# Towed underwater survey vehicle

**Who needs it, and why**
- Small survey firms and marine institutes map the seabed from hired boats.
- They need an unpowered vehicle, towed on a cable, with side-scan and swath depth sonar on both sides.
- Crews service it on deck with hand tools.

**Work it must do**
- Dive to 2,000 m. Tow steadily at 1 to 10 knots, mostly 3 to 5.
- Hang within 5 degrees of level, both hoisted in air and in water. The crew may change a setting in between.
- Sonar at 200 kHz, with a beam no wider than 1 degree along the track.
- Look angle set on deck at 20, 30 or 40 degrees below horizontal.
- Stand a deck at 50 °C, water at 2 °C, and salt.

**Limits**
- At most 2.4 m long, 1.2 m wide and 0.9 m high, without the cable.
- At most 180 kg in air.
- Working tow load 10 kN, pulling from straight up to 80 degrees forward.
- 51 W from 300 V DC.
- Four people can lift it for short moves.
- It can be set down on a bare deck without harm to its sensors.

**What it must take**
- Tow cable: 10 mm armoured coax, ending in an oblong link of 13 mm bar, 90 x 50 mm inside. Its core ends in a wet-mate plug.
- Motion and heading unit with a magnetic compass: foot 120 mm square, 118 mm tall, proof to depth.
- Water probe, 50 mm in diameter and 300 mm long, proof to depth, with its cell in open water.
- Later, as an option: four downward-looking sub-bottom projectors, each made for a 100 mm hole.

**Business**
- 12 a year.
- A premium instrument: coming home with good data matters more than price, but twelve a year must carry any tooling.

**Design reasoning**

**Where the pressure stops**

Two loads rule this vehicle. At 2,000 m the sea presses with 1,025 × 9.81 × 2,000 = 20 MPa, and the cable pulls with 10 kN. I want them in different pieces.

A dry hull round everything is the obvious layout. At 380 mm across it needs a wall of about 34 mm to keep the stress of a 170 x 15 mm tube, and 2 m of that in aluminium weighs about 200 kg. The limit is 180. So the body floods, and only the electronics sit in a pressure bottle; the motion unit and the probe are already proof to depth.

The bottle is 6061-T6 tube, 170 mm outside, 15 mm wall, 700 mm long. Apart from the screw holes, its weakest section is at the seal bores, opened to 145 mm: 2 × 20 × 85² / (85² − 72.5²) = 147 MPa, against a yield of about 240. Two turned caps close it, each with two O-rings, and the sea presses them home.

**From the cable to the frame**

The bottle could also be the backbone, but then the tow load would run past its seals, and opening it would dismantle the vehicle. I use a flat midplate of 8 mm 316 stainless instead. One laser-cut plate, drilled in a jig, places everything. Under it run two bent stainless angles, 5 mm thick and up to 90 mm deep below the tow point. I estimate that these two alone carry 10 kN at 140 MPa or less; a proof load must confirm it.

The bottle lies in a long window of the midplate, so the pull has to get round it. A 12 mm tow plate stands on two welded arches, 16 mm thick, that straddle the bottle with 7 mm to spare. Six M12 bolts hold their feet through midplate and angles. The pull's longest lever about the feet's front end is 275 mm, from the aftmost hole, which makes 2.7 kN m. If only the aft pair of bolts held, 165 mm from that end, each would take 8.3 kN, or 99 MPa.

The cable's link fixes the scale of the rigging: a bought 2 t shackle with a 16 mm bolt, ordered 130 mm long inside so that the link clears the plate. The bolt turns in a bronze bush 15.6 mm long, at 10,000 / (16 × 15.6) = 40 MPa. Above the bush 8 mm of plate remains, sheared at about 10,000 / (2 × 8 × 12) = 52 MPa.

**Hanging level twice**

A vehicle that is level in air is not level in water, because the sea carries most of the bottle's weight and little of the steel's. One tow hole would leave only about 1 degree of margin for both, so the plate has four, 34 mm apart. To bring the balance under them I hang a weight below the midplate's nose: 316 bar, 240 × 120 × 120 mm on average, 27.6 kg. The compass sits right above it, so carbon steel is out; lead would make a galvanic couple with the frame.

The optional projectors need a deep chin under the bow. A bent cradle there has their four 100 mm seats. Until they are fitted, a foam float fills the room and trims the vehicle in water.

I expect about 3 degrees tail-down in air on the third hole and 4 in still water on the second. The first hole is for speed, when drag lifts the tail. Three equal fins of 10 mm HDPE, each 524 mm in span, keep it straight. The width limit bounds that span, and one shape serves all three places.

**Covers that grow**

The fairing is two HDPE covers, 6 mm thick. Glass-fibre shells would stay truer in size, but they take more hand work and chip on a ship's rail. Vacuum forming needs only a plug for each cover. It asks for draft, here 3 degrees, and soft corners.

HDPE's fault is that it grows about 0.15 mm per metre and °C more than steel. Over 30 °C that is 0.45 per cent; I allow 0.5, or 9 mm at the aftmost seam screws. So I fix the covers at the nose only. The other eight seam blocks slide on bronze bushes in slots of the midplate, and the bolts near the handles tighten on sleeves, not on the plastic.

**Three look angles**

Sound at 200 kHz has a wavelength of 7.5 mm. A row 420 mm long gives 0.886 × 7.5 / 420 = 0.0158 rad, or 0.91 degrees. Each side has one transmit row and six receive rows at half a wavelength, 3.75 mm, so that the angle of an echo is unambiguous. They lie in a milled housing of phenolic laminate, backed by rubber and steel, and potted in polyurethane.

A motor for the tilt would need a drive that stands 20 MPa, for a setting that is made on deck. I use a spring plunger and a clamp screw. If the cable snatches at 10 kN, 147 kg feels 68 m/s². An array of about 6.6 kg, with its weight 60 mm off the pivot, then twists with 27 N m. The plunger, 60 mm from the pivot, takes 450 N, which is 16 MPa in its 6 mm pin.

**Leads, building and service**

The connector cap has nine wet-mate ports. Supplies and signals that would harm each other have different contact patterns. The tow cable's core is tied to the link and has a service loop, so the swinging shackle doesn't pull on it. It unplugs outside the cover. Acetal saddles and a stop keep the aluminium bottle off the steel, and zincs guard both.

The rest follows from the volume: laser-cut and bent stainless, turned bushes, routed plastics and jig-drilled holes. Connectors, seals, rigging, sensors and the converter are bought.

The midplate is built up first with blocks, angles and weight. Then come the bottle, the tow frame over it, the arrays, leads, fins and covers. For repairs the connector cap draws the electronics out aft while the tube stays clamped.

**Check against the brief**

- **Depth:** the tube's wall passes by calculation, at 147 of 240 MPa; its screw holes and the caps are still to be worked out, and each bottle and array pressure tested.
- **Steady towing to 10 knots:** to be tested.
- **Level within 5 degrees:** expected on the second and third holes, to be weighed. On the first hole it hangs about 19 degrees tail-down in air.
- **Beam:** met by calculation, 0.91 degrees against 1, and 0.94 where sound runs at 1,550 m/s.
- **Look angles:** met, but plunger and clamp are reached only with the upper cover off. That means the shackle, the plug bracket, the tow lead's grommet, 11 seam screws and four bolts. I accept this to keep hatches out of the cover.
- **Heat, cold and salt:** the covers have their travel for heat; that for 2 °C and 20 MPa together must be worked out, as must the electronics' heat on deck. The chin plate pinches the lower cover, so its screws need sleeves, in slots of the cover, before release. I estimate 4,800 hours in the water for the frame's zincs; to be tested.
- **Size:** met, at about 2,110 x 1,090 x 790 mm against 2,400 x 1,200 x 900.
- **Mass:** met. The budget is 147 kg; my sum of the pieces is nearer 159, still under 180.
- **Tow load:** by static sums bolts and plate stay under half the yield of soft 316, 205 MPa or 118 in shear, and the bush under that of bronze, 130. Fatigue has yet to be worked out, and the frame awaits its proof load. There is no weak link, so a snag loads everything. One must go into the rigging before release, to part above 10 kN but below what frame and cable stand; its load has to be worked out, and a snag may then cost the vehicle.
- **Pull to 80 degrees forward:** met in all four holes. A shackle 62 mm long inside would do for the first two only; in the aft two the rigging would meet the plate at about 54. The last hole lies 2 × 34 = 68 mm behind the second, so the shackle has 62 + 68 = 130 mm.
- **Power:** 24 V × 1.9 A at about 90 per cent efficiency is 51 W, with nothing spare; to be measured. With both transmit boards at their limits, 0.8 A instead of 0.5, it would be 67 W, so those limits must come down.
- **Lifting by four:** missed for most crews. The weight lies forward, so the front pair would carry up to 55 kg each; they need two more people or the winch. A wheeled cradle, loaded by the winch, must be added before release for these moves, with brakes and lashings against the boat's roll. Shared alike it would still be 159 / 4 = 40 kg each, so I ask the buyer whether the cradle will do.
- **Setting down:** met; it rests on a 50 mm chin plate and the belly, with 25 mm under the probe.
- **Cable, sensors and projectors:** all have their places. The float comes out when projectors go in; the balance must then be worked out afresh.
- **Cost:** not costed; quotes must show before release whether twelve a year carry the tools. The main tools are the two plugs, besides drill jigs and a form for the potting.

The model doesn't have the weak link, the wheeled cradle or the chin screws' sleeves yet.

design.py (build123d, millimetres) builds the pieces and their assembly, and ends with product, the parts list, where each made piece names the folder of its shop programs. Its other words: bodies: what moves as one, the first standing still; joins: how the copies of a body hold; joints: a tree, each at 0 in the pose drawn; after: joints that move first; holds_by: the pair that keeps a setting, or hand, or load; stops: copies that meet at the end of a range; cables: drawn only; order: each copy with the way it comes from, and how far; show: about six seconds of the product at work; stands: false if it is held, hung or bolted down; slack: loose by nature, but captive; in_place: wound, tied or threaded where it sits; yearly: how many are made in a year; spec: the ratings, loads, sizes and flows of such a product. Part 1 of 3:

FILE: design.py
"""A stainless midplate carries everything; two polyethylene covers close round it and flood freely.
Hull coordinates: x from the nose to the tail, port at -y, z from the middle of the midplate."""
import math
from functools import cache

from build123d import *


# Hull: a round-nosed hump, a lobe on each side for the arrays, and a chin for the sub-bottom option
LENGTH, HALF_BEAM, HUMP_R = 2108, 266.5, 192
HUMP_TAPER_X, HUMP_TAPER, HUMP_KNUCKLE, HUMP_END_X = 1610, 0.26, 120, 2045
LOBE_R, LOBE_NOSE_X = 86, 180
LOBE_TAPER_X, LOBE_TAPER, LOBE_KNUCKLE, LOBE_END_X = 1560, 0.35, 230, 1990
HUMP_SQUASH, LOBE_SQUASH = {1: 1.1, -1: 1.08}, {1: 0.97, -1: 1.22}  # upper and lower cover
CHIN_DEPTH, CHIN_RAKE, CHIN_CORNER_R, CHIN_END_X, CHIN_RAMP = 214, 120, 106, 775, 2.2
VALLEY, VALLEY_FLARE, CHIN_EDGE, RAMP_BLEND = 55, 220, 50, 80  # widths of the blends; the valley widens toward the chin
BAND, DRAFT = 26, 3  # the straight band on each side of the seam
RIBS, RIB_POINTS, NOSE_FAN, TAIL_FAN, SKIRT = 90, 30, 620, 650, 30  # the lofts, which run on past the seam
WALL, PLATE_T = 6, 8
STRIP_T = 4
SKIN_GAP = 0.2  # between a formed wall and what is screwed to it
DECK = PLATE_T / 2
RIM = {1: DECK + STRIP_T, -1: DECK + SKIN_GAP}

# The covers are fixed round the nose only. From there they grow at 50 C and shrink at 2 C and 20 MPa, by this share of the way aft
COVER_GROWTH = 0.005

# Openings of the covers
BAY_X0, BAY_X1, BAY_TOP = 652, 1270, 52
OPENING_X0, OPENING_X1 = BAY_X0 - 2, BAY_X1 + 5  # the bays' ends leave room for the covers' growth
BAY_UNDER_Y, BAY_PLATE_Y, BAY_REACH, BAY_CORNER_R = 224, 136, 90, 11
TOW_SLOT_W, FIN_SLOT_W, FIN_SLOT_X, FIN_NOTCH_X, FIN_NOTCH_TOP, FIN_GAP = 20, 13, 1795, 1804, 15, 2
GROMMET_X, GROMMET_HOLE, GROMMET_D, GROMMET_LIP, BOOT_D, BOOT_TIP_D, BOOT_L = 845, 32, 48, 5, 20, 11, 36
GROMMET_GRIP = 0.5  # its rubber groove is this much over the hole
FLOOD_XS, FLOOD_D = (1000, 1120, 1240, 1360, 1480), 20
CHIN_WINDOW_L, CHIN_WINDOW_W, CHIN_WINDOW_R = 270, 220, 20
PROBE_WAY_X, PROBE_WAY_L, PROBE_WAY_W = 912, 150, 60  # the CTD's cell stands out through it

# Seam: a pair of screws at each block
SEAM_SCREW_Z, SEAM_CHEEK_Y, SEAM_XS, SEAM_HOLE = 20, 163, (217, 588, 1369, 1770), 7
BLOCK_W, BLOCK_DEPTH, BLOCK_HALF_H, BLOCK_ARM, BLOCK_ARM_T, BLOCK_SCREW = 12, 14, 28, 40, 10, 30
NOSE_BLOCKS, SLIDE_D, SLIDE_FLANGE_D, SLIDE_FLANGE_T, SLIDE_PLAY = 3, 10, 18, 2, 0.4  # the other blocks slide with the covers, each on a bush in a slot
PLATE_PLAY = 1.2  # a slot takes hot-rolled plate at its upper limit
SLIDE_L = PLATE_T + PLATE_PLAY + SLIDE_PLAY  # so does a bush's shank, with its play to spare

# Chin plate
CHIN_X, CHIN_L, CHIN_W, CHIN_T, CHIN_R, CHIN_ROUND = 428, 396, 300, 50, 25, 10
CHIN_POCKET, CHIN_HOLE, CHIN_DRAIN_D, CHIN_DRAIN_PITCH = 40, 13, 12, (220, 170)
CHIN_SCREWS = [(x, y) for x in (-157, 157) for y in (-95, 0, 95)]
SEAM_Z = CHIN_DEPTH + SKIN_GAP + CHIN_T

# Bow cradle: it carries the chin plate and the float, and has the seats of the four projectors that are sold as an option
CRADLE_L, CRADLE_HALF_W, CRADLE_T, CRADLE_R = 344, 133, 4, 4
CRADLE_WALL_H, CRADLE_LEG_W, CRADLE_FLANGE_Y, CRADLE_SCREW_Y, CRADLE_SCREW_PITCH = 45, 50, 178, 162, 26
CRADLE_FLOOR = WALL + SKIN_GAP - CHIN_DEPTH
PROJECTOR_D, PROJECTOR_PITCH = 100, (140, 116)

# It is of wrought 316 like the frame, so it neither turns the compass above it nor makes a galvanic couple. Its ends are sawn aslant to fit the nose
WEIGHT_X, WEIGHT_BAR, WEIGHT_W, WEIGHT_BEVEL = 132, 120, 240, 45
WEIGHT_BOLT_X, WEIGHT_BOLT_PITCH, WEIGHT_THREAD = 140, (50, 170), 22
# Two zincs on the deck, in view once the upper cover is off, guard the frame's crevices: 1300 Ah, or 4800 h in the water at 0.1 A/m2
ZINC_X, ZINC_Y, ZINC_D, ZINC_T, ZINC_WEB = 180, 180, 90, 25, 13
# The float in the chin brings the centre of the weight in water 15 aft of the second tow hole
FLOAT_X, FLOAT_L, FLOAT_W, FLOAT_H, FLOAT_HOLES = 420, 280, 246, 140, [(-110, 0), (110, 0)]

# Midplate: the long window takes the bottle, and lets the chassis be drawn out aft while the tube stays clamped
RAIL_Y, WINDOW_R, WINDOW_HALF_W, WINDOW_X0, WINDOW_X1, RAIL_X1 = 110, 15, 88, 188, 1655, 1400
LONG_WINDOW = [(WINDOW_X0, WINDOW_HALF_W), (RAIL_X1, WINDOW_HALF_W), (RAIL_X1, 242), (1520, 236), (WINDOW_X1, 207)]  # its starboard half
SIDE_WINDOWS = [[(245, 190), (345, 190), (345, 235), (245, 235)], [(430, 180), (535, 180), (535, 235), (430, 235)],
                [(1735, 96), (1825, 84), (2020, 84), (1865, 136), (1735, 136)]]
TAIL_WINDOW_X0, TAIL_WINDOW_X1, TAIL_WINDOW_W = 1685, 2070, 76

# Stringers: angles whose webs stand outboard, and are deepest under the tow frame. Without the midplate they bear 10 kN at 140 MPa or less
STRINGER_W, STRINGER_T, STRINGER_R = 40, 5, 5
STRINGER_DEPTHS = [(200, 32), (560, 90), (770, 90), (1400, 46), (1720, 32)]  # x, depth
STRINGER_SCREW_XS = (220, 340, 510, 825, 900, 1110, 1300, 1380, 1672, 1706)

# Tow frame: a plate with four trim holes, on two arches over the bottle
TOW_X0, TOW_X1, TOW_TOP, TOW_RAKE, TOW_T, TOW_CORNER_R = 572, 738, 236, 24, 12, 8
TOW_HOLE_XS, TOW_HOLE_Z, TOW_PIN_D, TOW_BUSH_D = (610, 644, 678, 712), 218, 16, 20
TOW_FOOT_Z, TOW_KNEE_Z, TOW_TAB_Z, TOW_TAB_H, TAB_PLAY = 143, 192, 159, 14, 0.6
ARCH_T, ARCH_IN_R, ARCH_OUT_R, ARCH_TAB_W, ARCH_TAB_H = 16, 92, 128, 20, 10
CHEEK_T, CHEEK_H = 6, 56  # a cheek on each foot ties the arches together
FOOT_L, FOOT_W, TOW_BOLT_XS = 230, 48, (605, 655, 705)
TOW_BUSH_L, TOW_BUSH_TIGHT, TOW_BUSH_BORE, LEAD_IN = 15.6, 0.05, 16.2, 0.5  # bush and two washers centre the shackle's jaw
TOW_MID = (TOW_X0 + TOW_X1) / 2
ARCH_XS = (TOW_X0 - ARCH_T / 2, TOW_X1 + ARCH_T / 2)

# Rigging: shackle, oblong master link and the cable's thimble eye. From all four holes they lie down to 80 degrees, clear of plate and cover
TOW_LEAN, SHACKLE_BAR, SHACKLE_JAW, SHACKLE_EYE_D, SHACKLE_WIDTH, SHACKLE_LENGTH = 12, 13.5, 22, 34, 32, 130  # a 2 t safety bow shackle, so long that the link clears the tow plate from the last hole
SHACKLE_BOW_R, SHACKLE_CROWN = (SHACKLE_WIDTH + SHACKLE_BAR) / 2, SHACKLE_LENGTH + (TOW_PIN_D + SHACKLE_BAR) / 2
RING_BAR, RING_LENGTH, RING_BORE = 13, 90, 50  # grade 8 alloy steel, 570 MPa at 10 kN
EYE_BAR, EYE_R, EYE_L, SLEEVE_L, SLEEVE_W, SLEEVE_T = 14, 17, 85, 70, 34, 20
TOW_CABLE_D, TOW_CABLE_L, LINK_PLAY = 10, 560, 0.05
PIN_NUT_H, SPLIT_PIN_D = 8, 3.2
RING_R, RING_STRAIGHT = (RING_BORE + RING_BAR) / 2, RING_LENGTH - RING_BORE
BREAK_X, BREAK_Y, BREAK_Z = 770, 45, 260  # where the plugs of the tow cable and the tow lead meet: above the tow plate, and beside the shackle's way in any hole
# A bracket on the tow plate's aft edge holds the lead's connector in a clip
BRACKET_T, BRACKET_R, BRACKET_TOE_Y, BRACKET_Z0, BRACKET_Z1, BRACKET_CORNER_R, BRACKET_SCREW_ZS, BRACKET_THREAD = 3, 3, -8, 198, 229, 3, (206, 221), 9
CLIP_X, CLIP_W, CLIP_WALL, CLIP_REACH, CLIP_TAB, CLIP_TAB_T = 782, 15, 2.25, 20, 8, 1.6
TIE_Z, TIE_W, TIE_T = 20, 7.6, 1.8  # it seizes the tow cable's core to the link
JAW = SHACKLE_JAW / 2 + SHACKLE_BAR
PIN_L, SPLIT_PIN_Z = 2 * JAW + PIN_NUT_H + 10, 2 * JAW + PIN_NUT_H + 2

# Handles
HANDLE_XS, HANDLE_Y, HANDLE_LEAN = (388, 1352), 132, 39
HANDLE_BAR, HANDLE_SPAN, HANDLE_H, HANDLE_BEND_R, HANDLE_BOLT = 12, 136, 54, 24, 22
HANDLE_THREAD, BACKING_L, BACKING_W, BACKING_T, BACKING_GAP = 14, 170, 44, 5, 0.3
COVER_SLEEVE, COVER_SLOT_W = (8.4, 12, 12), 13  # the cover bolts tighten on sleeves, and the cover slides under their washers
POST_W, POST_T, POST_R, POST_Y, POST_TOE_Y, POST_SCREW_Y, POST_SCREW_PITCH = 50, 8, 12, 176, 218, 205, 26

# Fins: one upright, one on each side
FIN_TE_X, FIN_SPAN, FIN_TIP, FIN_SWEEP, FIN_T, FIN_ROUND, FIN_CORNER_R = 2094, 524, 95, 0.5, 10, 4, 10
FIN_HEEL, FIN_HOLE_XS, FIN_HOLE_SPAN, FIN_ROOT_Y = 66, (1845, 1925, 2005), 42, 20
ANGLE_L, ANGLE_T, ANGLE_R, ANGLE_TOE_Y, ANGLE_TOP = 200, 4, 4, 80, 64

# Arrays: the face is an arc about (ARRAY_Y, ARRAY_Z); u runs along the beam, v across it
ARRAY_Y, ARRAY_Z, ARRAY_R, ARRAY_TILT, ARRAY_V0, ARRAY_V1 = 175, 8, 90, 20, -74, 66
ARRAY_BACK, ARRAY_END_GAP, JACKET_T = 38, 2, 3
ARRAY_SCREWS, ARRAY_THREAD = [(52, -42), (72, 0), (52, 42)], 22
POCKET_L, POCKET_W, POCKET_R, POCKET_FLOOR = 470, 52, 8, 62.5
HOLLOW_L, HOLLOW_W, HOLLOW_V, HOLLOW_DEPTH = 520, 26, 43, 20  # two lighten the housing's back
DECOUPLER_T, REFLECTOR_T, ABSORBER_T, BAFFLE_PLAY = 2, 6, 3.5, 0.4
REFLECTOR_FLOOR, ABSORBER_FLOOR = POCKET_FLOOR + DECOUPLER_T, POCKET_FLOOR + DECOUPLER_T + REFLECTOR_T
ROW_L, ROW_T, RECEIVE_W, RECEIVE_PITCH, TRANSMIT_W, TRANSMIT_V = 420, 7.5, 3.25, 3.75, 6, 14  # half-wave rows at 200 kHz
NEST_DEPTH, NEST_PLAY, NEST_R, FEED_X, FEED_D, RESIN_WAY = 3, 0.1, 2.5, 20, 10, 2  # nests in the backing locate the rows
RECEIVE_V, ROW_FLOOR, SPACER_T = -8, ABSORBER_FLOOR + ABSORBER_T, RECEIVE_PITCH - RECEIVE_W
RECEIVE_VS = [RECEIVE_V + (k - 2.5) * RECEIVE_PITCH for k in range(6)]
SPACER_VS = [v + RECEIVE_PITCH / 2 for v in RECEIVE_VS[:-1]]
NESTS = [(FEED_X, RECEIVE_V, 6 * RECEIVE_PITCH - SPACER_T), (-FEED_X, TRANSMIT_V, TRANSMIT_W)]  # x of the feed, middle, width of what lies in it

# Array tilt: 20, 30 or 40 degrees down, found by a plunger and clamped at the forward end
PIVOT_Z, PIVOT_D, BUSH_D, BUSH_FLANGE_D, BUSH_FLANGE_T, SHOULDER_L = 20, 10, 14, 18, 1.8, 12
ARRAY_PLAY = 2  # the aft end slides this far each way on its pivot, as the housing grows and shrinks
TILT_T, TILT_STEPS, INDEX_R, INDEX_D, CLAMP_R = 6, (0, 10, 20), 60, 6, 36
SLOT_SHORT = math.degrees((6.6 - 6) / 2 / CLAMP_R)  # the clamp slot ends early by its play, so that its stops lie on the index holes
PIVOT_BLOCK_T, PIVOT_BLOCK_W, PIVOT_BLOCK_BASE, PIVOT_BLOCK_TOP_R = 20, 64, 26, 14
PIVOT_SCREW_Y, PIVOT_DOWEL_Y, DOWEL_D, DOWEL_L, PLUNGER_STROKE = 24, 12, 5, 14, 6.5
PIVOT_THREAD, DOWEL_DEPTH, DOWEL_PLAY, DOWEL_TIGHT, BUSH_TIGHT, BUSH_PLAY = 16, 9, 0.02, 0.03, 0.1, 0.2
# A dowel places each pivot block and the motion unit, and a diamond pin clocks it: the holes' distance may be 0.16 off either way
DIAMOND_D, DIAMOND_LAND, DIAMOND_W, DIAMOND_SHANK, DOWEL_SEAT = 4.95, 1, 4, 4, 7
BAY_MID = (BAY_X0 + BAY_X1) / 2
ARRAY_L = BAY_X1 - BAY_X0 - 2 * (ARRAY_END_GAP + TILT_T)
PIVOT_FACE = ARRAY_L / 2 + TILT_T

# Electronics bottle: at 2000 m, 20 MPa from outside, the hoop stress at its bore is 124 MPa
BOTTLE_X, BOTTLE_Z, BOTTLE_L, BOTTLE_D, BOTTLE_WALL = 570, 50, 700, 170, 15
SEAL_BORE, SEAL_L, SEAL_LEAD, CAP_T, SPIGOT_L, SPIGOT_PLAY = 145, 30, 3, 14, 28, 0.2  # the anodising takes half of the play
CORD, CORD_ID, GROOVE_D, GROOVE_W, GROOVE_ZS, BACKUP_T = 4, 138, 138.5, 6.6, (5.5, 16.5), 1.4
CAP_SCREW_R, CAP_SCREW_ANGLES, JACK_ANGLES, RELIEF_ANGLE = 79, (20, 160, 270), (90, 210, 330), 90  # the screws stand unevenly, so a cap fits one way only
PORT_R, PORT_THREAD, PORT_PITCH, PORT_DRILL, PORT_DEPTH, SPOT_D, SPOT_DEPTH = 50, 11.11, 1.27, 9.9, 15, 26, 0.5  # 7/16-20 UNF
PORTS = {"tow": (90, "tow"), "port transmit": (130, "transmit"), "spare 1": (170, "12 V"), "port receive": (210, "receive"), "probe": (250, "12 V"),
         "motion": (290, "24 V"), "starboard receive": (330, "receive"), "spare 2": (10, "24 V"), "starboard transmit": (50, "transmit")}  # angle, key
KEYS = {"tow": (3, 3.5, 2.5), "transmit": (2, 3.5, 3.5), "receive": (8, 5, 1.6), "24 V": (5, 4, 2.2), "12 V": (4, 3.5, 2.2)}  # contacts, their circle's radius, their size
CONTACT_L, IN_LINE_L = 8, 36  # a plug mates with its own key only; the side that is live has the sockets
GUIDE_L, GUIDE_OVER = 11, 1  # a guide pin, longer and thicker than the contacts, lets it in one way round only
HEX_H, STEM_D, STEM_L, PLUG_L, DUMMY_L, GLAND_H, ANODE_D, ANODE_T = 9, 15.5, 20, 68, 44, 24, 50, 20
SEAL_CORD, SEAL_ID, SEAL_DEPTH, STUD_L = 1.8, 12.5, 1.4, 12.7
TUBE_THREAD, ANODE_THREAD, TRAY_THREAD = 13, 12, 12
TUBE_BORE = BOTTLE_D - 2 * BOTTLE_WALL
SEAL_MOUTH, SEAL_STEP = SEAL_BORE + 2, SEAL_BORE - TUBE_BORE  # 2.5 a side comes out of the bought tube's bore, so the seal bore cleans up

# Saddles that clamp the bottle and keep its anodised wall off the steel
SADDLE_XS, SADDLE_T, SADDLE_HALF_W, SADDLE_KEEL, SADDLE_TONGUE, SADDLE_SLIT, SADDLE_EAR, SADDLE_RIM = (290, 790), 20, 125, 52, 87.5, 6, 86, 18
SADDLE_KEEL_R, COLLAR_PLAY, CUTTER_R = 30, 0.06, 6
# A stop, screwed to the blind cap and the midplate, sets the bottle's place and holds it along and about its axis
STOP_T, STOP_H, STOP_SCREW_Y, STOP_SCREW_Z, STOP_THREAD, STOP_NOTCH_R = 20, 31, 50, 24, 16, 30
STOP_X = BOTTLE_X - BOTTLE_L / 2 - CAP_T - STOP_T / 2

# Chassis and boards, about the bottle's middle
TRAY_X0, TRAY_X1, TRAY_HALF_W, TRAY_Z, TRAY_T, TRAY_R, TRAY_LIP = -298, 321, 61, -7, 2, 2, 15
TONGUE_W, TAB_TOP, TAB_SCREW_Y, TAB_SCREW_Z, DISC_T, DISC_PLAY, DISC_VENT = 40, 22, 10, 10, 10, 3, (30, 45)
FOOTING_L, FOOTING_W, FOOTING_T, FOOTING_BOLT_YS, FOOTING_SCREW_PITCH = 40, 114, 12, (-30, 15, 30), (24, 100)  # the bar that joins the tray to the cap
TRAY_GROMMETS, TRAY_GROMMET_HOLE = [(102, -26), (102, 26), (266, -42), (266, 42)], 14
ISOLATOR_W, ISOLATOR_H, ISOLATOR_TAB, ISOLATOR_TAB_H = 28.5, 11, 9, 10
BOARD_T, BOARD_CORNER_R, BOARD_INSET, STANDOFF_L, STANDOFF_D = 1.6, 3, 6, 10, 4.2
BOARD_HOLE, LINE_PIN_PITCH, LINE_PIN_HOLE = 3.2, 7.92, 1.7
BRICK_X, BRICK_L, BRICK_W, BRICK_H, BRICK_PITCH = 45, 58, 61, 12.7, (48, 51)
BRICK_TERMINAL_X, BRICK_TERMINAL_H = 22, 8
EARTH_X, LUG_L, LUG_T, LUG_BARREL_D, EARTH_WIRE_D = 264, 14, 0.8, 3.6, 2
CAP_FACE = BOTTLE_L / 2 - SPIGOT_L
DISC_X = 2 + DISC_T - CAP_FACE
FOOTING_X, FOOTING_Z = CAP_FACE - FOOTING_L / 2, TRAY_Z - (TRAY_T + FOOTING_T) / 2
XH_WAYS = {"Small socket": 4, "Sensor socket": 5, "Middle socket": 6, "Wide socket": 8, "Supply socket": 9}  # on the power and processor boards, plugs of one size have one pin-out
SOCKETS = {"Line socket": (10, 11.8, 19), **{kind: (5.8, 2.5 * ways + 2.4, 10) for kind, ways in XH_WAYS.items()}}  # Molex KK 396 with 3 ways, JST XH
BOARDS = {  # length, width, above or below the tray, x of each copy, sockets
    "Filter board": (120, 104, 1, (190,), {"J1": ("Line socket", 50, 0), "J2": ("Line socket", -50, 0), "J3": ("Small socket", -50, -26)}),
    "Power board": (85, 104, 1, (-38,), {"J1": ("Middle socket", 35, 0), "J2": ("Supply socket", 35, 26), "J3": ("Small socket", -35, -26), "J4": ("Small socket", -35, -8)}),
    "Transmit board": (95, 104, 1, (-138, -243), {"J1": ("Small socket", 40, -26), "J2": ("Line socket", 39, 26)}),
    "Receiver board": (130, 88, -1, (185, -130), {"J1": ("Wide socket", 58, -18), "J2": ("Wide socket", -58, 18)}),
    "Processor board": (130, 88, -1, (10,), {"J1": ("Supply socket", 58, -18), "J2": ("Wide socket", 58, 18), "J3": ("Wide socket", -58, 18), "J4": ("Middle socket", -58, -18),
                                             "J5": ("Sensor socket", 44, -30), "J6": ("Sensor socket", 44, -10), "J7": ("Small socket", 44, 10), "J8": ("Small socket", 44, 30)}),
    "DSL modem": (80, 88, -1, (-248,), {"data": ("own", 30, -18), "line": ("own", 30, 20)}),
}

# Sensors and their mounts
MOTION_X, MOTION_D, MOTION_H, MOTION_FLANGE, MOTION_FLANGE_T, MOTION_PITCH, MOTION_DOWEL, MOTION_PORT_Z = 116, 96, 118, 120, 8, 96, 53, 50
PROBE_TIP_X, PROBE_TIP_Z, PROBE_SLOPE, PROBE_D, PROBE_L, PROBE_GUARD = 960, -190, 20, 50, 300, 70  # the CTD's cell dips 27 out of the belly, and stays 25 off the deck on which chin plate and belly rest
PROBE_CLAMP_AT, PROBE_CLAMP_T, PROBE_CLAMP_W, PROBE_CLAMP_H, PROBE_CLAMP_SLIT, PROBE_SCREW_Y = (25, 125), 20, 92, 62, 6, 36
HANGER_T, HANGER_R, HANGER_Y = 8, 10, RAIL_Y - STRINGER_W / 2
HANGER_OUTLINE = [(702, -DECK - STRINGER_T), (790, -DECK - STRINGER_T), (824, -95), (792, -181), (672, -138)]
LEAD_D, WIRE_D, ROW_WIRE_D, CLEAT_X, CLEAT_L, CLEAT_PITCH, CLEAT_H = 7, 3, 1, 1075, 16, 28, 13
MOTION_CLEAT_XS, MOTION_CLEAT_Y = (330, 480), 153

# The earth leaves the tow lead in a moulded splice, and ends in a solid tongue with a moulded boot: no strand meets the sea
SPLICE_X, SPLICE_L, SPLICE_W, SPLICE_H, EARTH_LEG_D = 1225, 56, 44, 18, 5
FRAME_EARTH_X, EARTH_TAB_L, EARTH_TAB_T, EARTH_BOOT_L, EARTH_BOOT_W, EARTH_BOOT_H = 1345, 16, 3, 30, 16, 12

PITCH = {3: 0.5, 5: 0.8, 6: 1, 8: 1.25, 10: 1.5, 12: 1.75}
CLEAR = {3: 3.4, 5: 5.5, 6: 6.6, 8: 9, 10: 11, 12: 13.5}
WASHER = {6: (6.4, 12, 1.6), 8: (8.4, 16, 1.6), 10: (10.5, 20, 2), 16: (17, 30, 3)}
LARGE_WASHER, WEDGE_WASHER = {6: (6.4, 18, 1.6), 8: (8.4, 24, 2)}, (13, 19.5, 2)  # ISO 7093, and a wedge-locking pair for M12
TOOTHED_WASHER = (5.3, 10, 0.6)  # DIN 6798 A for M5
WELD_NUT = {6: (8, 11, 5), 12: (15, 19, 10)}  # DIN 929: the hole for its pilot, flats, height
SINK_D, CLINCH = 13.44, {3: (4.2, 6.3, 1.5)}

SIDES = (-1, 1)
UP, DOWN, AFT, FORE, PORT, STARBOARD = (0, 0, 1), (0, 0, -1), (1, 0, 0), (-1, 0, 0), (0, -1, 0), (0, 1, 0)
ON = (Align.CENTER, Align.CENTER, Align.MIN)
UNDER = (Align.CENTER, Align.CENTER, Align.MAX)
KEEL_UP = Rot(180, 0, 0)


def facing(origin, way, x_dir=None):
    """A place at origin whose z points along way."""
    return Location(Plane(origin, x_dir=x_dir, z_dir=way))


def along(places, distance):
    """The same places, moved along their own z."""
    return [at * Pos(0, 0, distance) for at in places]


def polar(radius, angle):
    return radius * math.cos(math.radians(angle)), radius * math.sin(math.radians(angle))


def grid(x_pitch, y_pitch, x=0):
    return [(x + i * x_pitch / 2, j * y_pitch / 2) for i in SIDES for j in SIDES]


def half_turn(side, x):
    """Starboard pieces serve to port when turned about the upright through x."""
    return Pos(x, 0, 0) * Rot(0, 0, 90 - 90 * side)


def tapped(size, depth, pitch=None):
    """A blind thread at the present places, drilled three pitches deeper."""
    pitch = pitch or PITCH[size]
    CounterBoreHole((size - pitch) / 2, size / 2, depth, depth + 3 * pitch)


def sheet_section(plane, line, thickness, radius):
    """The section of bent sheet whose middle runs along line."""
    with BuildSketch(plane) as section:
        with BuildLine():
            FilletPolyline(*line, radius=radius + thickness / 2)
        trace(line_width=thickness)
    return section.sketch


# ---------------------------------------------------------------- the hull's form
def blend(a, b, width):
    """The nearer of two faces, with a fillet of that width between them."""
    return min(a, b) - max(width - abs(a - b), 0) ** 3 / (6 * width * width)


def rounded(a, b, width):
    """The corner where two faces meet, rounded over that width."""
    return max(a, b) + max(width - abs(a - b), 0) ** 2 / (4 * width)


def past(value, knuckle=0):
    """How far value lies beyond zero, eased over the knuckle."""
    return -blend(-value, 0, knuckle) if knuckle else max(value, 0)


def outside(point, side):
    """How far a point lies outside the upper (1) or the lower (-1) cover."""
    x, y, height = point[0], abs(point[1]), point[2] * side
    rise = past(height - BAND)
    radius = HUMP_R - HUMP_TAPER * past(x - HUMP_TAPER_X, HUMP_KNUCKLE)
    centre = math.hypot(past(HUMP_R - x) * (side > 0), past(x - HUMP_END_X), y, rise * HUMP_SQUASH[side]) - radius
    share = rise / (CHIN_DEPTH - BAND) * (side < 0)
    share = 1.6 * share * share / (share + 0.6)  # of the way down the chin, eased out of the band
    if side < 0:
        corner = HUMP_R - (HUMP_R - CHIN_CORNER_R) * share
        chin = math.hypot(past(CHIN_RAKE * share + corner - x), past(y - HUMP_R + corner)) - corner
        ramp = (x - CHIN_END_X - CHIN_RAMP * (CHIN_DEPTH - height)) / math.hypot(1, CHIN_RAMP)
        centre = rounded(chin, blend(centre, ramp, RAMP_BLEND), CHIN_EDGE)
    lobe_y = HALF_BEAM - LOBE_R - LOBE_TAPER * past(x - LOBE_TAPER_X, LOBE_KNUCKLE)
    lobe = math.hypot(past(LOBE_NOSE_X - x), past(x - LOBE_END_X), past(y - lobe_y), rise * LOBE_SQUASH[side]) - LOBE_R
    whole = blend(centre, lobe, VALLEY + VALLEY_FLARE * share) + height * math.tan(math.radians(DRAFT))
    return rounded(whole, height - CHIN_DEPTH, CHIN_EDGE) if side < 0 else whole


def skin(start, way, side=1):
    """The point where a line from inside meets the cover's outer face, and the face's normal there."""
    near, far = 0, 600
    while far - near > 0.0002:
        middle = (near + far) / 2
        point = [s + middle * w for s, w in zip(start, way)]
        near, far = (middle, far) if outside(point, side) < 0 else (near, middle)
    slope = [sum(s * outside([v + 0.01 * s * (i == k) for i, v in enumerate(point)], side) for s in SIDES) for k in range(3)]
    return Vector(point), Vector(slope).normalized()


def rib(x, side, inset):
    """One section of the loft, inset from the outer face; toward each end the ribs lean over until they lie flat."""
    lean = 90 * (past(1 - (LOBE_END_X - x) / TAIL_FAN) ** 2 - past(1 - (x - LOBE_NOSE_X) / NOSE_FAN) ** 2)
    up = Vector(math.sin(math.radians(lean)), 0, side * math.cos(math.radians(lean)))
    half = []
    for k in range(RIB_POINTS + 1):
        across, high = polar(1, 90 * k / RIB_POINTS)
        point, normal = skin((x, 0, -side * SKIRT), tuple(up * high + Vector(0, across, 0)), side)
        half.append(point - (Vector(normal.X, normal.Y, 0) if k == 0 or abs(lean) > 89 else normal) * inset)
    line = [Vector(p.X, s * p.Y, side * p.Z) for s, points in ((1, half), (-1, half[-2::-1])) for p in points]
    return Wire([Edge.make_spline(line, parameters=list(range(len(line)))), Edge.make_line(line[-1], line[0])])


def hull_loft(side, inset):
    return Solid.make_loft([rib(LOBE_NOSE_X + (LOBE_END_X - LOBE_NOSE_X) * k / RIBS, side, inset) for k in range(RIBS + 1)])


def hull(side, inset):
    """The solid body of one cover, crown up, as it lies on its plug."""
    with BuildPart() as body:
        add(hull_loft(side, inset))
        split(bisect_by=Plane.XY.offset(RIM[side]))
    return body.part


def plan(inset):
    """The hull's outline at the seam, in arcs and lines."""
    knuckle = LOBE_TAPER_X - LOBE_KNUCKLE
    rays = [((HUMP_R, 0, 0), (*polar(1, 180 - 3.75 * k), 0)) for k in range(24)]
    rays += [((x, 0, 0), STARBOARD) for x in (HUMP_R, HUMP_R + 25, HUMP_R + 50, BAY_X0)]
    rays += [((knuckle + (LOBE_END_X - knuckle) * k / 12, 0, 0), STARBOARD) for k in range(12)]
    rays += [((LOBE_END_X, 0, 0), (*polar(1, 90 - 7.5 * k), 0)) for k in range(13)]
    points = [(p - Vector(n.X, n.Y, 0).normalized() * inset) for p, n in (skin(*ray) for ray in rays)]
    with BuildSketch() as outline:
        with BuildLine():
            for a, b, c in zip(points[::2], points[1::2], points[2::2]):
                bow = (b - a).cross((c - a).normalized()).length
                ThreePointArc(a, b, c) if bow > 0.03 else Line(a, c)
            mirror(about=Plane.XZ)
        make_face()
    return outline.sketch


def standing(point, normal, radius, side, way):
    """A place on the cover's face for a flat piece of that radius, outside (way 1) or inside (-1) the wall."""
    level = normal.cross(Vector(UP)).normalized() * radius
    sag = max(0, *(-way * outside(tuple(point + level * k), side) for k in SIDES))
    return point + normal * way * (sag + SKIN_GAP / 2 + WALL * (way < 0))


# ---------------------------------------------------------------- where the repeated pieces stand
seam_points = [skin((HUMP_R, 0, 0), FORE), *(skin((HUMP_R, s * SEAM_CHEEK_Y, 0), FORE) for s in SIDES),
               *(skin((x, 0, 0), (0, s, 0)) for x in SEAM_XS for s in SIDES)]
seam_ways = [(p, Vector(n.X, n.Y, 0).normalized()) for p, n in seam_points]
seam_blocks = [facing(standing(p, n, BLOCK_W / 2, 1, -1) - n * SKIN_GAP / 2, UP, n) for p, n in seam_ways]


def block_mouth(side):
    """The mouth of a seam block's upper or lower thread."""
    return facing((-SEAM_SCREW_Z * math.tan(math.radians(DRAFT)), 0, side * SEAM_SCREW_Z), (polar(1, DRAFT)[0], 0, side * polar(1, DRAFT)[1]))


def seam_seat(mouth, side):
    """Where the washer of a seam screw lies on the cover."""
    way = Plane(mouth).z_dir
    return facing(standing(skin(tuple(mouth.position), tuple(way), side)[0], way, LARGE_WASHER[6][1] / 2, side, 1), way)


seam_seats = {side: [seam_seat(at * block_mouth(side), side) for at in seam_blocks] for side in SIDES}
block_arms = [at * Pos(-BLOCK_SCREW, 0, -DECK) for at in seam_blocks]
block_screws, slide_bushes = along(block_arms[:NOSE_BLOCKS], PLATE_T), block_arms[NOSE_BLOCKS:]


def growth(x):
    """How far the covers move each way at x."""
    return math.ceil(COVER_GROWTH * x)


HANDLE_SEAT = Pos(0, HANDLE_Y, skin((HANDLE_XS[0], HANDLE_Y, 0), UP)[0].Z + SKIN_GAP / 2) * Rot(-HANDLE_LEAN, 0, 0)
POST_TOP = WALL + BACKING_GAP + BACKING_T
posts = [half_turn(s, x) for x in HANDLE_XS for s in SIDES]
handle_seats = [at * HANDLE_SEAT for at in posts]
handle_feet = [at * Pos(s * HANDLE_SPAN / 2, 0, 0) for at in handle_seats for s in SIDES]
handle_bolts = [at * Pos(0, HANDLE_BOLT, SKIN_GAP / 2) for at in handle_seats]
post_screws = [at * Pos(s * POST_SCREW_PITCH / 2, POST_SCREW_Y, DECK + POST_T) for at in posts for s in SIDES]

CRADLE_SCREWS = [(i * (CRADLE_L - CRADLE_LEG_W) / 2 + k * CRADLE_SCREW_PITCH / 2, j * CRADLE_SCREW_Y) for i in SIDES for j in SIDES for k in SIDES]
cradle_screws = [facing((CHIN_X + x, y, -DECK - CRADLE_T), DOWN) for x, y in CRADLE_SCREWS]
WEIGHT = Pos(WEIGHT_X, 0, -DECK - WEIGHT_BAR / 2)
weight_bolts = [Pos(x, y, DECK) for x, y in grid(*WEIGHT_BOLT_PITCH, WEIGHT_BOLT_X)]
FLOAT = Pos(FLOAT_X, 0, CRADLE_FLOOR + CRADLE_T)
zincs = [Pos(ZINC_X, s * ZINC_Y, DECK) for s in SIDES]
float_seats = [FLOAT * Pos(x, y, FLOAT_H) for x, y in FLOAT_HOLES]
stringer_screws = [facing((x, s * RAIL_Y, -DECK - STRINGER_T), DOWN) for x in STRINGER_SCREW_XS for s in SIDES]
tow_bolts = [Pos(x, s * RAIL_Y, DECK + TOW_T) for x in TOW_BOLT_XS for s in SIDES]
tow_nuts = [facing((x, s * RAIL_Y, -DECK - STRINGER_T), DOWN) for x in TOW_BOLT_XS for s in SIDES]
saddle_bolts = [Pos(x, s * RAIL_Y, SADDLE_EAR) for x in SADDLE_XS for s in SIDES]
side_fin_screws = [Pos(x, s * (FIN_ROOT_Y + FIN_HOLE_SPAN), DECK + FIN_T + ANGLE_T) for x in FIN_HOLE_XS for s in SIDES]
top_fin_seats = {s: [facing((x, s * (FIN_T / 2 + ANGLE_T), DECK + FIN_HOLE_SPAN), (0, s, 0)) for x in FIN_HOLE_XS] for s in SIDES}

bays = [half_turn(s, BAY_MID) for s in SIDES]
arrays = [at * facing((0, ARRAY_Y, ARRAY_Z), (0, *polar(1, -ARRAY_TILT)), FORE) for at in bays]
pivots = [at * facing((end * PIVOT_FACE, ARRAY_Y, PIVOT_Z), (-end, 0, 0)) for at in bays for end in SIDES]  # z points into the bay
tilt_plates = [at * facing((end * (PIVOT_FACE - TILT_T / 2), ARRAY_Y, PIVOT_Z), AFT, STARBOARD) for at in bays for end in SIDES]
fore_pivots = pivots[1:3]
block_faces = [(at, end, PIVOT_FACE + ARRAY_PLAY * (end == s)) for s, at in zip(SIDES, bays) for end in SIDES]
pivot_bolts = [at * facing((end * x, ARRAY_Y, PIVOT_Z), (-end, 0, 0)) for at, end, x in block_faces]
pivot_blocks = [at * facing((end * (x + PIVOT_BLOCK_T / 2), ARRAY_Y, PIVOT_Z), AFT, STARBOARD) for at, end, x in block_faces]
pivot_screws = [at * facing((s * PIVOT_SCREW_Y, -DECK - PIVOT_Z, 0), PORT) for at in pivot_blocks for s in SIDES]
dowels, diamond_pins = ([*(at * facing((s * PIVOT_DOWEL_Y, DECK - DOWEL_SEAT - PIVOT_Z, 0), STARBOARD, AFT) for at in pivot_blocks),
                         Pos(MOTION_X + s * MOTION_DOWEL, 0, DECK - DOWEL_SEAT)] for s in SIDES)  # x runs from one pin of a pair to the other
clamp_seats = [Pos(0, 0, CLAMP_R) * at * Pos(0, 0, TILT_T) for at in fore_pivots]
plungers = [facing((BAY_MID - PIVOT_FACE - PIVOT_BLOCK_T, s * ARRAY_Y, PIVOT_Z + INDEX_R), FORE) for s in SIDES]
gland_mouths = [facing((x, v, ARRAY_BACK), DOWN) for x, v, _ in NESTS]
glands = [at * mouth for at in arrays for mouth in gland_mouths]

motion_screws = [Pos(x, y, DECK + MOTION_FLANGE_T) for x, y in grid(MOTION_PITCH, MOTION_PITCH, MOTION_X)]
PROBE_WAY = Vector(-polar(1, PROBE_SLOPE)[0], 0, polar(1, PROBE_SLOPE)[1])
PROBE = facing(Vector(PROBE_TIP_X, HANGER_Y - PROBE_CLAMP_H / 2, PROBE_TIP_Z) + PROBE_WAY * PROBE_L, PROBE_WAY, PROBE_WAY.cross(Vector(PORT)))
probe_clamps = [PROBE * Pos(0, 0, -z) for z in PROBE_CLAMP_AT]
probe_screws = [at * facing((s * PROBE_SCREW_Y, -PROBE_CLAMP_H / 2 - WASHER[6][2], 0), PORT) for at in probe_clamps for s in SIDES]
hanger_holes = along(probe_screws, -PROBE_CLAMP_H - WASHER[6][2])
cleats = [*(Pos(CLEAT_X, s * RAIL_Y, DECK) for s in SIDES), *(Pos(x, MOTION_CLEAT_Y, DECK) for x in MOTION_CLEAT_XS)]
SPLICE = Pos(SPLICE_X, -RAIL_Y, DECK)
FRAME_EARTH = facing((FRAME_EARTH_X, -RAIL_Y - CLEAT_PITCH / 2, DECK), UP, FORE)

BOTTLE = Pos(BOTTLE_X, 0, BOTTLE_Z)
caps = [BOTTLE * facing((end * BOTTLE_L / 2, 0, 0), (end, 0, 0), (0, end, 0)) for end in (1, -1)]  # connector cap, blind cap
anodes = along(caps, CAP_T)
stop_mouths = [Pos(s * STOP_SCREW_Y, STOP_SCREW_Z - BOTTLE_Z, CAP_T) for s in SIDES]
stop_seats = [caps[1] * at * Pos(0, 0, STOP_T) for at in stop_mouths]
stop_feet = [Pos(STOP_X, s * RAIL_Y, DECK + STOP_H) for s in SIDES]
cap_screws = [at * Pos(*polar(CAP_SCREW_R, angle), CAP_T) for at in caps for angle in CAP_SCREW_ANGLES]
ports = {name: caps[0] * Pos(*polar(PORT_R, angle), CAP_T - SPOT_DEPTH) for name, (angle, _) in PORTS.items()}
relief_port = caps[1] * Pos(*polar(PORT_R, RELIEF_ANGLE), CAP_T - SPOT_DEPTH)
connectors = {key: [at for name, at in ports.items() if PORTS[name][1] == key] for key in KEYS}
sensor_ports = {"24 V": facing((MOTION_X, MOTION_D / 2 + 4, MOTION_PORT_Z), STARBOARD, AFT), "12 V": PROBE}
plugs = {key: along([at for name, at in ports.items() if PORTS[name][1] == key and not name.startswith("spare")] + [at for k, at in sensor_ports.items() if k == key], HEX_H + 2)
         for key in KEYS}
BREAK = facing((BREAK_X, BREAK_Y, BREAK_Z), FORE, UP)
CLIP_R = STEM_D / 2 + CLIP_WALL
CLIP_SEAT = facing((CLIP_X, BREAK_Y - CLIP_R, BREAK_Z - CLIP_REACH), STARBOARD, UP)
bracket_mouths = [facing((TOW_X1, 0, z), AFT) for z in BRACKET_SCREW_ZS]
dummies = along([ports["spare 1"], ports["spare 2"]], HEX_H + 2)


def board_holes(name):
    length, width = BOARDS[name][:2]
    return grid(length - 2 * BOARD_INSET, width - 2 * BOARD_INSET)


boards = {name: [BOTTLE * facing((x, 0, TRAY_Z + side * (STANDOFF_L - TRAY_T / 2)), (0, 0, side), AFT) for x in xs]
          for name, (_, _, side, xs, _) in BOARDS.items()}
board_feet = [at * Pos(x, y, 0) for name in BOARDS for at in boards[name] for x, y in board_holes(name)]
sockets = {kind: [(name, k, at * Pos(x, y, BOARD_T)) for name in BOARDS for k, at in enumerate(boards[name])
                  for what, x, y in BOARDS[name][4].values() if what == kind] for kind in SOCKETS}
brick_feet = [BOTTLE * Pos(x, y, TRAY_Z + TRAY_T / 2) for x, y in grid(*BRICK_PITCH, BRICK_X)]
EARTH = BOTTLE * facing((EARTH_X, 0, TRAY_Z + TRAY_T / 2), UP, PORT)
ISOLATOR = BOTTLE * Pos(FOOTING_X, 0, TRAY_Z + TRAY_T / 2)
FOOTING_SCREWS = grid(*FOOTING_SCREW_PITCH, FOOTING_X)
tray_screws = [*(BOTTLE * facing((DISC_X + TRAY_T, s * TAB_SCREW_Y, TAB_SCREW_Z), AFT) for s in SIDES), *(BOTTLE * Pos(x, y, TRAY_Z + TRAY_T / 2) for x, y in FOOTING_SCREWS)]
footing_bolts = [BOTTLE * facing((CAP_FACE - FOOTING_L, y, FOOTING_Z), FORE) for y in FOOTING_BOLT_YS]

SHACKLE = Pos(TOW_HOLE_XS[0], 0, TOW_HOLE_Z) * Rot(0, -TOW_LEAN, 0)
RING = SHACKLE * Pos(0, 0, SHACKLE_CROWN - SHACKLE_BAR / 2 - LINK_PLAY + RING_BORE / 2)
EYE = RING * Pos(0, 0, RING_STRAIGHT + RING_BORE / 2 - LINK_PLAY - EYE_BAR / 2 + EYE_R)


def spots(places):
    return [(round(at.position.X, 2), round(at.position.Y, 2)) for at in places]


MIDPLATE_HOLES = {
    ("tap", 6): spots(motion_screws + cleats + [SPLICE, FRAME_EARTH]),
    ("tap", 8): spots(post_screws + cradle_screws + stringer_screws + saddle_bolts + stop_feet + zincs + side_fin_screws),
    ("ream", DOWEL_D - DOWEL_TIGHT): spots(dowels),
    ("ream", DIAMOND_SHANK - DOWEL_TIGHT): spots(diamond_pins),
    ("drill", CLEAR[6]): spots(pivot_screws + block_screws),
    ("drill", CLEAR[10]): spots(weight_bolts),
    ("drill", CLEAR[12]): spots(tow_bolts),
}


# ---------------------------------------------------------------- covers and frame
def make_upper_cover():
    with BuildPart() as cover:
        add(hull(1, 0))
        add(hull(1, WALL), mode=Mode.SUBTRACT)
        with BuildSketch():  # ways for the tow plate, the tow lead and the upright fin
            with Locations((TOW_MID, 0)):
                SlotCenterToCenter(TOW_X1 - TOW_X0, TOW_SLOT_W)
            with Locations((GROMMET_X, 0)):
                Circle(GROMMET_HOLE / 2)
            with Locations(((FIN_SLOT_X + FIN_TE_X + FIN_GAP) / 2, 0)):
                SlotOverall(FIN_TE_X + FIN_GAP - FIN_SLOT_X, FIN_SLOT_W)
        extrude(amount=2 * HUMP_R, mode=Mode.SUBTRACT)
        with BuildSketch(Plane.XZ):  # array bays, and the notches of the side fins
            for x0, x1, top in ((OPENING_X0, OPENING_X1, BAY_TOP), (FIN_NOTCH_X, FIN_TE_X + FIN_GAP, FIN_NOTCH_TOP)):
                with Locations(((x0 + x1) / 2, 0)):
                    Rectangle(x1 - x0, 2 * top)
        extrude(amount=2 * HALF_BEAM, both=True, mode=Mode.SUBTRACT)
        with Locations(*seam_seats[1]):
            Hole(SEAM_HOLE / 2, 2 * WALL)
        with Locations(*handle_feet):
            Hole(CLEAR[8] / 2, 2 * WALL)
        for at in handle_bolts:
            with BuildSketch(Plane(at)):
                SlotCenterToCenter(2 * growth(at.position.X), COVER_SLOT_W)
            extrude(amount=2 * WALL, both=True, mode=Mode.SUBTRACT)
    return cover.part


def make_lower_cover():
    with BuildPart() as cover:
        add(hull(-1, 0))
        add(hull(-1, WALL), mode=Mode.SUBTRACT)
        with BuildSketch():  # array bays
            with Locations(*(((OPENING_X0 + OPENING_X1) / 2, s * (BAY_UNDER_Y + BAY_REACH / 2)) for s in SIDES)):
                RectangleRounded(OPENING_X1 - OPENING_X0, BAY_REACH, BAY_CORNER_R)
            with Locations((PROBE_WAY_X, -PROBE.position.Y)):
                RectangleRounded(PROBE_WAY_L, PROBE_WAY_W, CHIN_WINDOW_R)
            with Locations((CHIN_X, 0)):  # the window under the projectors' place
                RectangleRounded(CHIN_WINDOW_L, CHIN_WINDOW_W, CHIN_WINDOW_R)
            with Locations(*((x, 0) for x in FLOOD_XS)):
                Circle(FLOOD_D / 2)
            with Locations(*((CHIN_X + x, y) for x, y in CHIN_SCREWS)):
                Circle(CHIN_HOLE / 2)
        extrude(amount=2 * CHIN_DEPTH, mode=Mode.SUBTRACT)
        with Locations(*(KEEL_UP * at for at in seam_seats[-1])):
            Hole(SEAM_HOLE / 2, 2 * WALL)
    return cover.part


def window(corners):
    """A window through these corners, rounded."""
    with BuildSketch() as opening:
        Polygon(*corners, align=None)
        fillet(opening.vertices(), WINDOW_R)
    return opening.sketch


def make_midplate():
    windows = [window([*((x, -y) for x, y in LONG_WINDOW), *LONG_WINDOW[::-1]]), *(window([(x, s * y) for x, y in corners][::s]) for corners in SIDE_WINDOWS for s in SIDES)]
    with BuildPart() as plate:
        with BuildSketch():
            add(plan(0))
            add(windows, mode=Mode.SUBTRACT)
            with Locations(((TAIL_WINDOW_X0 + TAIL_WINDOW_X1) / 2, 0)):
                RectangleRounded(TAIL_WINDOW_X1 - TAIL_WINDOW_X0, TAIL_WINDOW_W, WINDOW_R, mode=Mode.SUBTRACT)
            with Locations(*((BAY_MID, s * (BAY_PLATE_Y + HALF_BEAM / 2)) for s in SIDES)):
                RectangleRounded(2 * (PIVOT_FACE + ARRAY_PLAY), HALF_BEAM, 4, mode=Mode.SUBTRACT)
            for n, at in enumerate(seam_blocks):
                travel = 2 * growth(at.position.X) * (n >= NOSE_BLOCKS)
                with Locations(at * Pos(-BLOCK_DEPTH / 2, 0, 0)):
                    RectangleRounded(BLOCK_DEPTH + 1, BLOCK_W + PLATE_PLAY + travel, 0.5, mode=Mode.SUBTRACT)
                if travel:
                    with Locations(at * Pos(-BLOCK_SCREW, 0, 0)):
                        SlotCenterToCenter(travel, SLIDE_D + SLIDE_PLAY, rotation=90, mode=Mode.SUBTRACT)
        extrude(amount=DECK, both=True)
        for (_, size), places in MIDPLATE_HOLES.items():
            with Locations(*places):
                Hole(size / 2)
    return plate.part


def seam_strip(x0, x1, y0, y1):
    """A run of the black strip between the midplate and the upper cover."""
    with BuildPart() as strip:
        with BuildSketch():
            add(plan(0))
            add(plan(WALL), mode=Mode.SUBTRACT)
            with Locations(((x0 + x1) / 2, (y0 + y1) / 2)):
                Rectangle(x1 - x0, y1 - y0, mode=Mode.INTERSECT)
        extrude(amount=STRIP_T)
    return strip.part


def make_bow_strip():
    return seam_strip(-10, OPENING_X0, -2 * HALF_BEAM, 2 * HALF_BEAM)


def make_quarter_strip():
    return seam_strip(OPENING_X1, FIN_NOTCH_X, 0, 2 * HALF_BEAM)

def make_seam_block():
    lean, under = BLOCK_HALF_H * math.tan(math.radians(DRAFT)), -DECK - BLOCK_ARM_T
    with BuildPart() as block:
        with BuildSketch(Plane.XZ):
            Polygon((0, 0), (-lean, BLOCK_HALF_H), (-BLOCK_DEPTH, BLOCK_HALF_H), (-BLOCK_DEPTH, -DECK), (-BLOCK_ARM, -DECK), (-BLOCK_ARM, under),
                    (-BLOCK_DEPTH, under), (-BLOCK_DEPTH, -BLOCK_HALF_H), (-lean, -BLOCK_HALF_H), align=None)
        extrude(amount=BLOCK_W / 2, both=True)
        with Locations(*(block_mouth(side) for side in SIDES)):
            Hole(3, BLOCK_DEPTH + 1)
        with Locations((-BLOCK_SCREW, 0, 0)):
            Hole(3)
    return block.part


def make_slide_bush():
    """Screwed tight to a seam block, it leaves the midplate free between its flange and the block's arm."""
    with BuildPart() as bush:
        Cylinder(SLIDE_D / 2, SLIDE_L, align=ON)
        chamfer(bush.edges().sort_by(Axis.Z)[0], LEAD_IN)
        with Locations((0, 0, SLIDE_L)):
            Cylinder(SLIDE_FLANGE_D / 2, SLIDE_FLANGE_T, align=ON)
        Hole(CLEAR[6] / 2)
    return bush.part


STRINGER_HOLES = [(STRINGER_SCREW_XS, CLEAR[8]), (SADDLE_XS, CLEAR[10]), (TOW_BOLT_XS, WELD_NUT[12][0])]  # the second clear the saddle bolts' tips
STRINGER_X0, STRINGER_X1, STRINGER_H = STRINGER_DEPTHS[0][0], STRINGER_DEPTHS[-1][0], max(depth for _, depth in STRINGER_DEPTHS)
STRINGER_LINE = [(STRINGER_W / 2, STRINGER_T / 2), *(((STRINGER_T - STRINGER_W) / 2, z) for z in (STRINGER_T / 2, STRINGER_H))]


def make_stringer():
    section = sheet_section(Plane.YZ.offset(STRINGER_X0), STRINGER_LINE, STRINGER_T, STRINGER_R)
    with BuildPart() as angle:
        extrude(section, STRINGER_X1 - STRINGER_X0, dir=AFT)
        with BuildSketch(Plane.XZ):
            Polygon(*STRINGER_DEPTHS, (STRINGER_X1, 2 * STRINGER_H), (STRINGER_X0, 2 * STRINGER_H), align=None)
        extrude(amount=STRINGER_W, both=True, mode=Mode.SUBTRACT)
        for xs, size in STRINGER_HOLES:
            with Locations(*((x, 0, 0) for x in xs)):
                Hole(size / 2)
    return angle.part


def make_port_stringer():
    return mirror(make_stringer(), Plane.XZ)


def make_chin_plate():
    with BuildPart() as plate:
        with BuildSketch():
            RectangleRounded(CHIN_L, CHIN_W, CHIN_R)
        extrude(amount=CHIN_T)
        fillet(plate.edges().group_by(Axis.Z)[0], CHIN_ROUND)
        with BuildSketch(Plane.XY.offset(CHIN_T)):
            RectangleRounded(CHIN_WINDOW_L, CHIN_WINDOW_W, CHIN_WINDOW_R)
        extrude(amount=-CHIN_POCKET, mode=Mode.SUBTRACT)
        with Locations(*grid(*CHIN_DRAIN_PITCH)):
            Hole(CHIN_DRAIN_D / 2)
        with Locations(*(facing((x, y, 0), DOWN) for x, y in CHIN_SCREWS)):
            CounterSinkHole(CLEAR[6] / 2, SINK_D / 2, counter_sink_angle=90)
    return plate.part


CRADLE_LINE = [(-CRADLE_FLANGE_Y, -DECK - CRADLE_T / 2), (-CRADLE_HALF_W, -DECK - CRADLE_T / 2), (-CRADLE_HALF_W, CRADLE_FLOOR + CRADLE_T / 2)]
CRADLE_LINE += [(-y, z) for y, z in CRADLE_LINE[::-1]]
FLOAT_THREADS = [(FLOAT_X - CHIN_X + x, y) for x, y in FLOAT_HOLES]


def make_bow_cradle():
    section = sheet_section(Plane.YZ, CRADLE_LINE, CRADLE_T, CRADLE_R)
    with BuildPart() as cradle:
        extrude(section, CRADLE_L / 2, both=True)
        with BuildSketch(Plane.XZ):  # four legs remain
            RectangleRounded(CRADLE_L - 2 * CRADLE_LEG_W, -2 * (CRADLE_FLOOR + CRADLE_WALL_H), WINDOW_R)
        extrude(amount=HALF_BEAM, both=True, mode=Mode.SUBTRACT)
        for places, size in ((grid(*PROJECTOR_PITCH), PROJECTOR_D), (FLOAT_THREADS, 8), (CHIN_SCREWS, WELD_NUT[6][0]), (CRADLE_SCREWS, CLEAR[8])):
            with Locations(*places):
                Hole(size / 2)
    return cradle.part


weight_mouths = [Pos(x - WEIGHT_X, y, WEIGHT_BAR / 2) for x, y in spots(weight_bolts)]


def make_bow_weight():
    half = WEIGHT_BAR / 2
    slant = half * math.tan(math.radians(WEIGHT_BEVEL))
    with BuildPart() as weight:
        with BuildSketch():
            Polygon((-half, slant - WEIGHT_W / 2), (half, -slant - WEIGHT_W / 2), (half, WEIGHT_W / 2 + slant), (-half, WEIGHT_W / 2 - slant), align=None)
        extrude(amount=half, both=True)
        with Locations(*weight_mouths):
            tapped(10, WEIGHT_THREAD)
    return weight.part


def make_lower_float():
    with BuildPart() as block:
        Box(FLOAT_L, FLOAT_W, FLOAT_H, align=ON)
        with Locations(*FLOAT_HOLES):
            Hole(CLEAR[8] / 2)
    return block.part


# ---------------------------------------------------------------- tow frame, handles and fins
def make_tow_plate():
    with BuildPart() as plate:
        with BuildSketch(Plane.XZ) as outline:
            Polygon((TOW_X0, TOW_FOOT_Z), (TOW_X1, TOW_FOOT_Z), (TOW_X1, TOW_TOP), (TOW_X0 + TOW_RAKE, TOW_TOP), (TOW_X0, TOW_KNEE_Z), align=None)
            fillet(outline.vertices().group_by(Axis.Y)[-1], TOW_CORNER_R)
            with Locations((TOW_MID, TOW_TAB_Z)):  # a tab into each arch
                Rectangle(TOW_X1 - TOW_X0 + 2 * ARCH_T, TOW_TAB_H)
            with Locations(*((x, TOW_HOLE_Z) for x in TOW_HOLE_XS)):
                Circle(TOW_BUSH_D / 2, mode=Mode.SUBTRACT)
        extrude(amount=TOW_T / 2, both=True)
        with Locations(*bracket_mouths):
            tapped(5, BRACKET_THREAD)
    return plate.part


BRACKET_X1, BRACKET_TOP = CLIP_X + CLIP_W / 2 + BRACKET_CORNER_R, BREAK_Z - CLIP_REACH + CLIP_TAB
BRACKET_Y = BREAK_Y - CLIP_R - BRACKET_T / 2
BRACKET_LINE = [(TOW_X1 + BRACKET_T / 2, BRACKET_TOE_Y), (TOW_X1 + BRACKET_T / 2, BRACKET_Y), (BRACKET_X1, BRACKET_Y)]
BRACKET_KNEE = TOW_X1 + 4 * BRACKET_T
BRACKET_ARM = [(BRACKET_KNEE, BRACKET_Z0), (BRACKET_X1, BRACKET_Z1), (BRACKET_X1, BRACKET_TOP), (BREAK_X + BRACKET_CORNER_R, BRACKET_TOP), (BRACKET_KNEE, BRACKET_Z1)]


def make_plug_bracket():
    """Its foot lies on the tow plate's aft edge; its arm rises aft to the clip, and leaves room for fingers round the plug's sleeve."""
    section = sheet_section(Plane.XY.offset(BRACKET_Z0), BRACKET_LINE, BRACKET_T, BRACKET_R)
    with BuildPart() as bracket:
        extrude(section, BRACKET_TOP - BRACKET_Z0, dir=UP)
        with BuildSketch(Plane.XZ) as outline:
            Polygon((TOW_X1, BRACKET_Z0), *BRACKET_ARM, (TOW_X1, BRACKET_Z1), align=None)
            fillet(outline.vertices().filter_by(lambda v: v.X > BRACKET_KNEE + 1), BRACKET_CORNER_R)
        extrude(amount=BREAK_Y, both=True, mode=Mode.INTERSECT)
        with Locations(*bracket_mouths):
            Hole(CLEAR[5] / 2, 2 * BRACKET_T)
        with Locations(CLIP_SEAT):
            Hole(2.5, 2 * BRACKET_T)
    return bracket.part


def make_tow_arch():
    leg = BOTTLE_Z - DECK - TOW_T
    with BuildPart() as arch:
        with BuildSketch():
            Circle(ARCH_OUT_R)
            Circle(ARCH_IN_R, mode=Mode.SUBTRACT)
            Rectangle(3 * ARCH_OUT_R, 2 * ARCH_OUT_R, align=(Align.CENTER, Align.MIN), mode=Mode.INTERSECT)
            with Locations(*((s * RAIL_Y, 0) for s in SIDES)):
                Rectangle(ARCH_OUT_R - ARCH_IN_R, leg, align=(Align.CENTER, Align.MAX))
                Rectangle(ARCH_TAB_W, leg + ARCH_TAB_H, align=(Align.CENTER, Align.MAX))
            with Locations((0, TOW_TAB_Z - BOTTLE_Z)):
                RectangleRounded(TOW_T + PLATE_PLAY, TOW_TAB_H + TAB_PLAY, 0.3, mode=Mode.SUBTRACT)
        extrude(amount=ARCH_T / 2, both=True)
    return arch.part


def make_tow_cheek():
    with BuildPart() as cheek:
        Box(TOW_X1 - TOW_X0, CHEEK_H, CHEEK_T)
    return cheek.part


def make_tow_foot():
    with BuildPart() as foot:
        with BuildSketch():
            RectangleRounded(FOOT_L, FOOT_W, TOW_CORNER_R)
            with Locations(*((x - TOW_MID, 0) for x in ARCH_XS)):
                RectangleRounded(ARCH_T + PLATE_PLAY, ARCH_TAB_W + TAB_PLAY, 0.3, mode=Mode.SUBTRACT)
            with Locations(*((x - TOW_MID, 0) for x in TOW_BOLT_XS)):
                Circle(CLEAR[12] / 2, mode=Mode.SUBTRACT)
        extrude(amount=TOW_T)
    return foot.part


def make_tow_bush():
    with BuildPart() as bush:
        Cylinder((TOW_BUSH_D + TOW_BUSH_TIGHT) / 2, TOW_BUSH_L, align=ON)
        Hole(TOW_BUSH_BORE / 2)
        chamfer(bush.edges().filter_by(GeomType.CIRCLE), LEAD_IN)
    return bush.part


def make_handle():
    half = HANDLE_SPAN / 2
    with BuildPart() as handle:
        with BuildLine(Plane.XZ):
            FilletPolyline((-half, 0), (-half, HANDLE_H), (half, HANDLE_H), (half, 0), radius=HANDLE_BEND_R)
        with BuildSketch():
            with Locations((-half, 0)):
                Circle(HANDLE_BAR / 2)
        sweep()
        with Locations(*(facing((s * half, 0, 0), DOWN) for s in SIDES)):
            tapped(8, HANDLE_THREAD)
    return handle.part


def make_handle_plate():
    with BuildPart() as plate:
        with BuildSketch():
            with Locations((0, HANDLE_BOLT / 2)):
                RectangleRounded(BACKING_L, BACKING_W, 8)
            with Locations((-HANDLE_SPAN / 2, 0), (HANDLE_SPAN / 2, 0)):
                Circle(CLEAR[8] / 2, mode=Mode.SUBTRACT)
            with Locations((0, HANDLE_BOLT)):
                SlotCenterToCenter(2 * growth(HANDLE_XS[1]), COVER_SLOT_W, mode=Mode.SUBTRACT)
        extrude(amount=BACKING_T)
    return plate.part


POST_HEAD = (HANDLE_SEAT * Pos(0, 4, -POST_TOP - POST_T / 2)).position
POST_LINE = [(POST_HEAD.Y, POST_HEAD.Z), (POST_Y, POST_HEAD.Z - (POST_Y - POST_HEAD.Y) * math.tan(math.radians(HANDLE_LEAN))),
             (POST_Y, DECK + POST_T / 2), (POST_TOE_Y, DECK + POST_T / 2)]
POST_MOUTH = HANDLE_SEAT * Pos(0, HANDLE_BOLT, -POST_TOP)
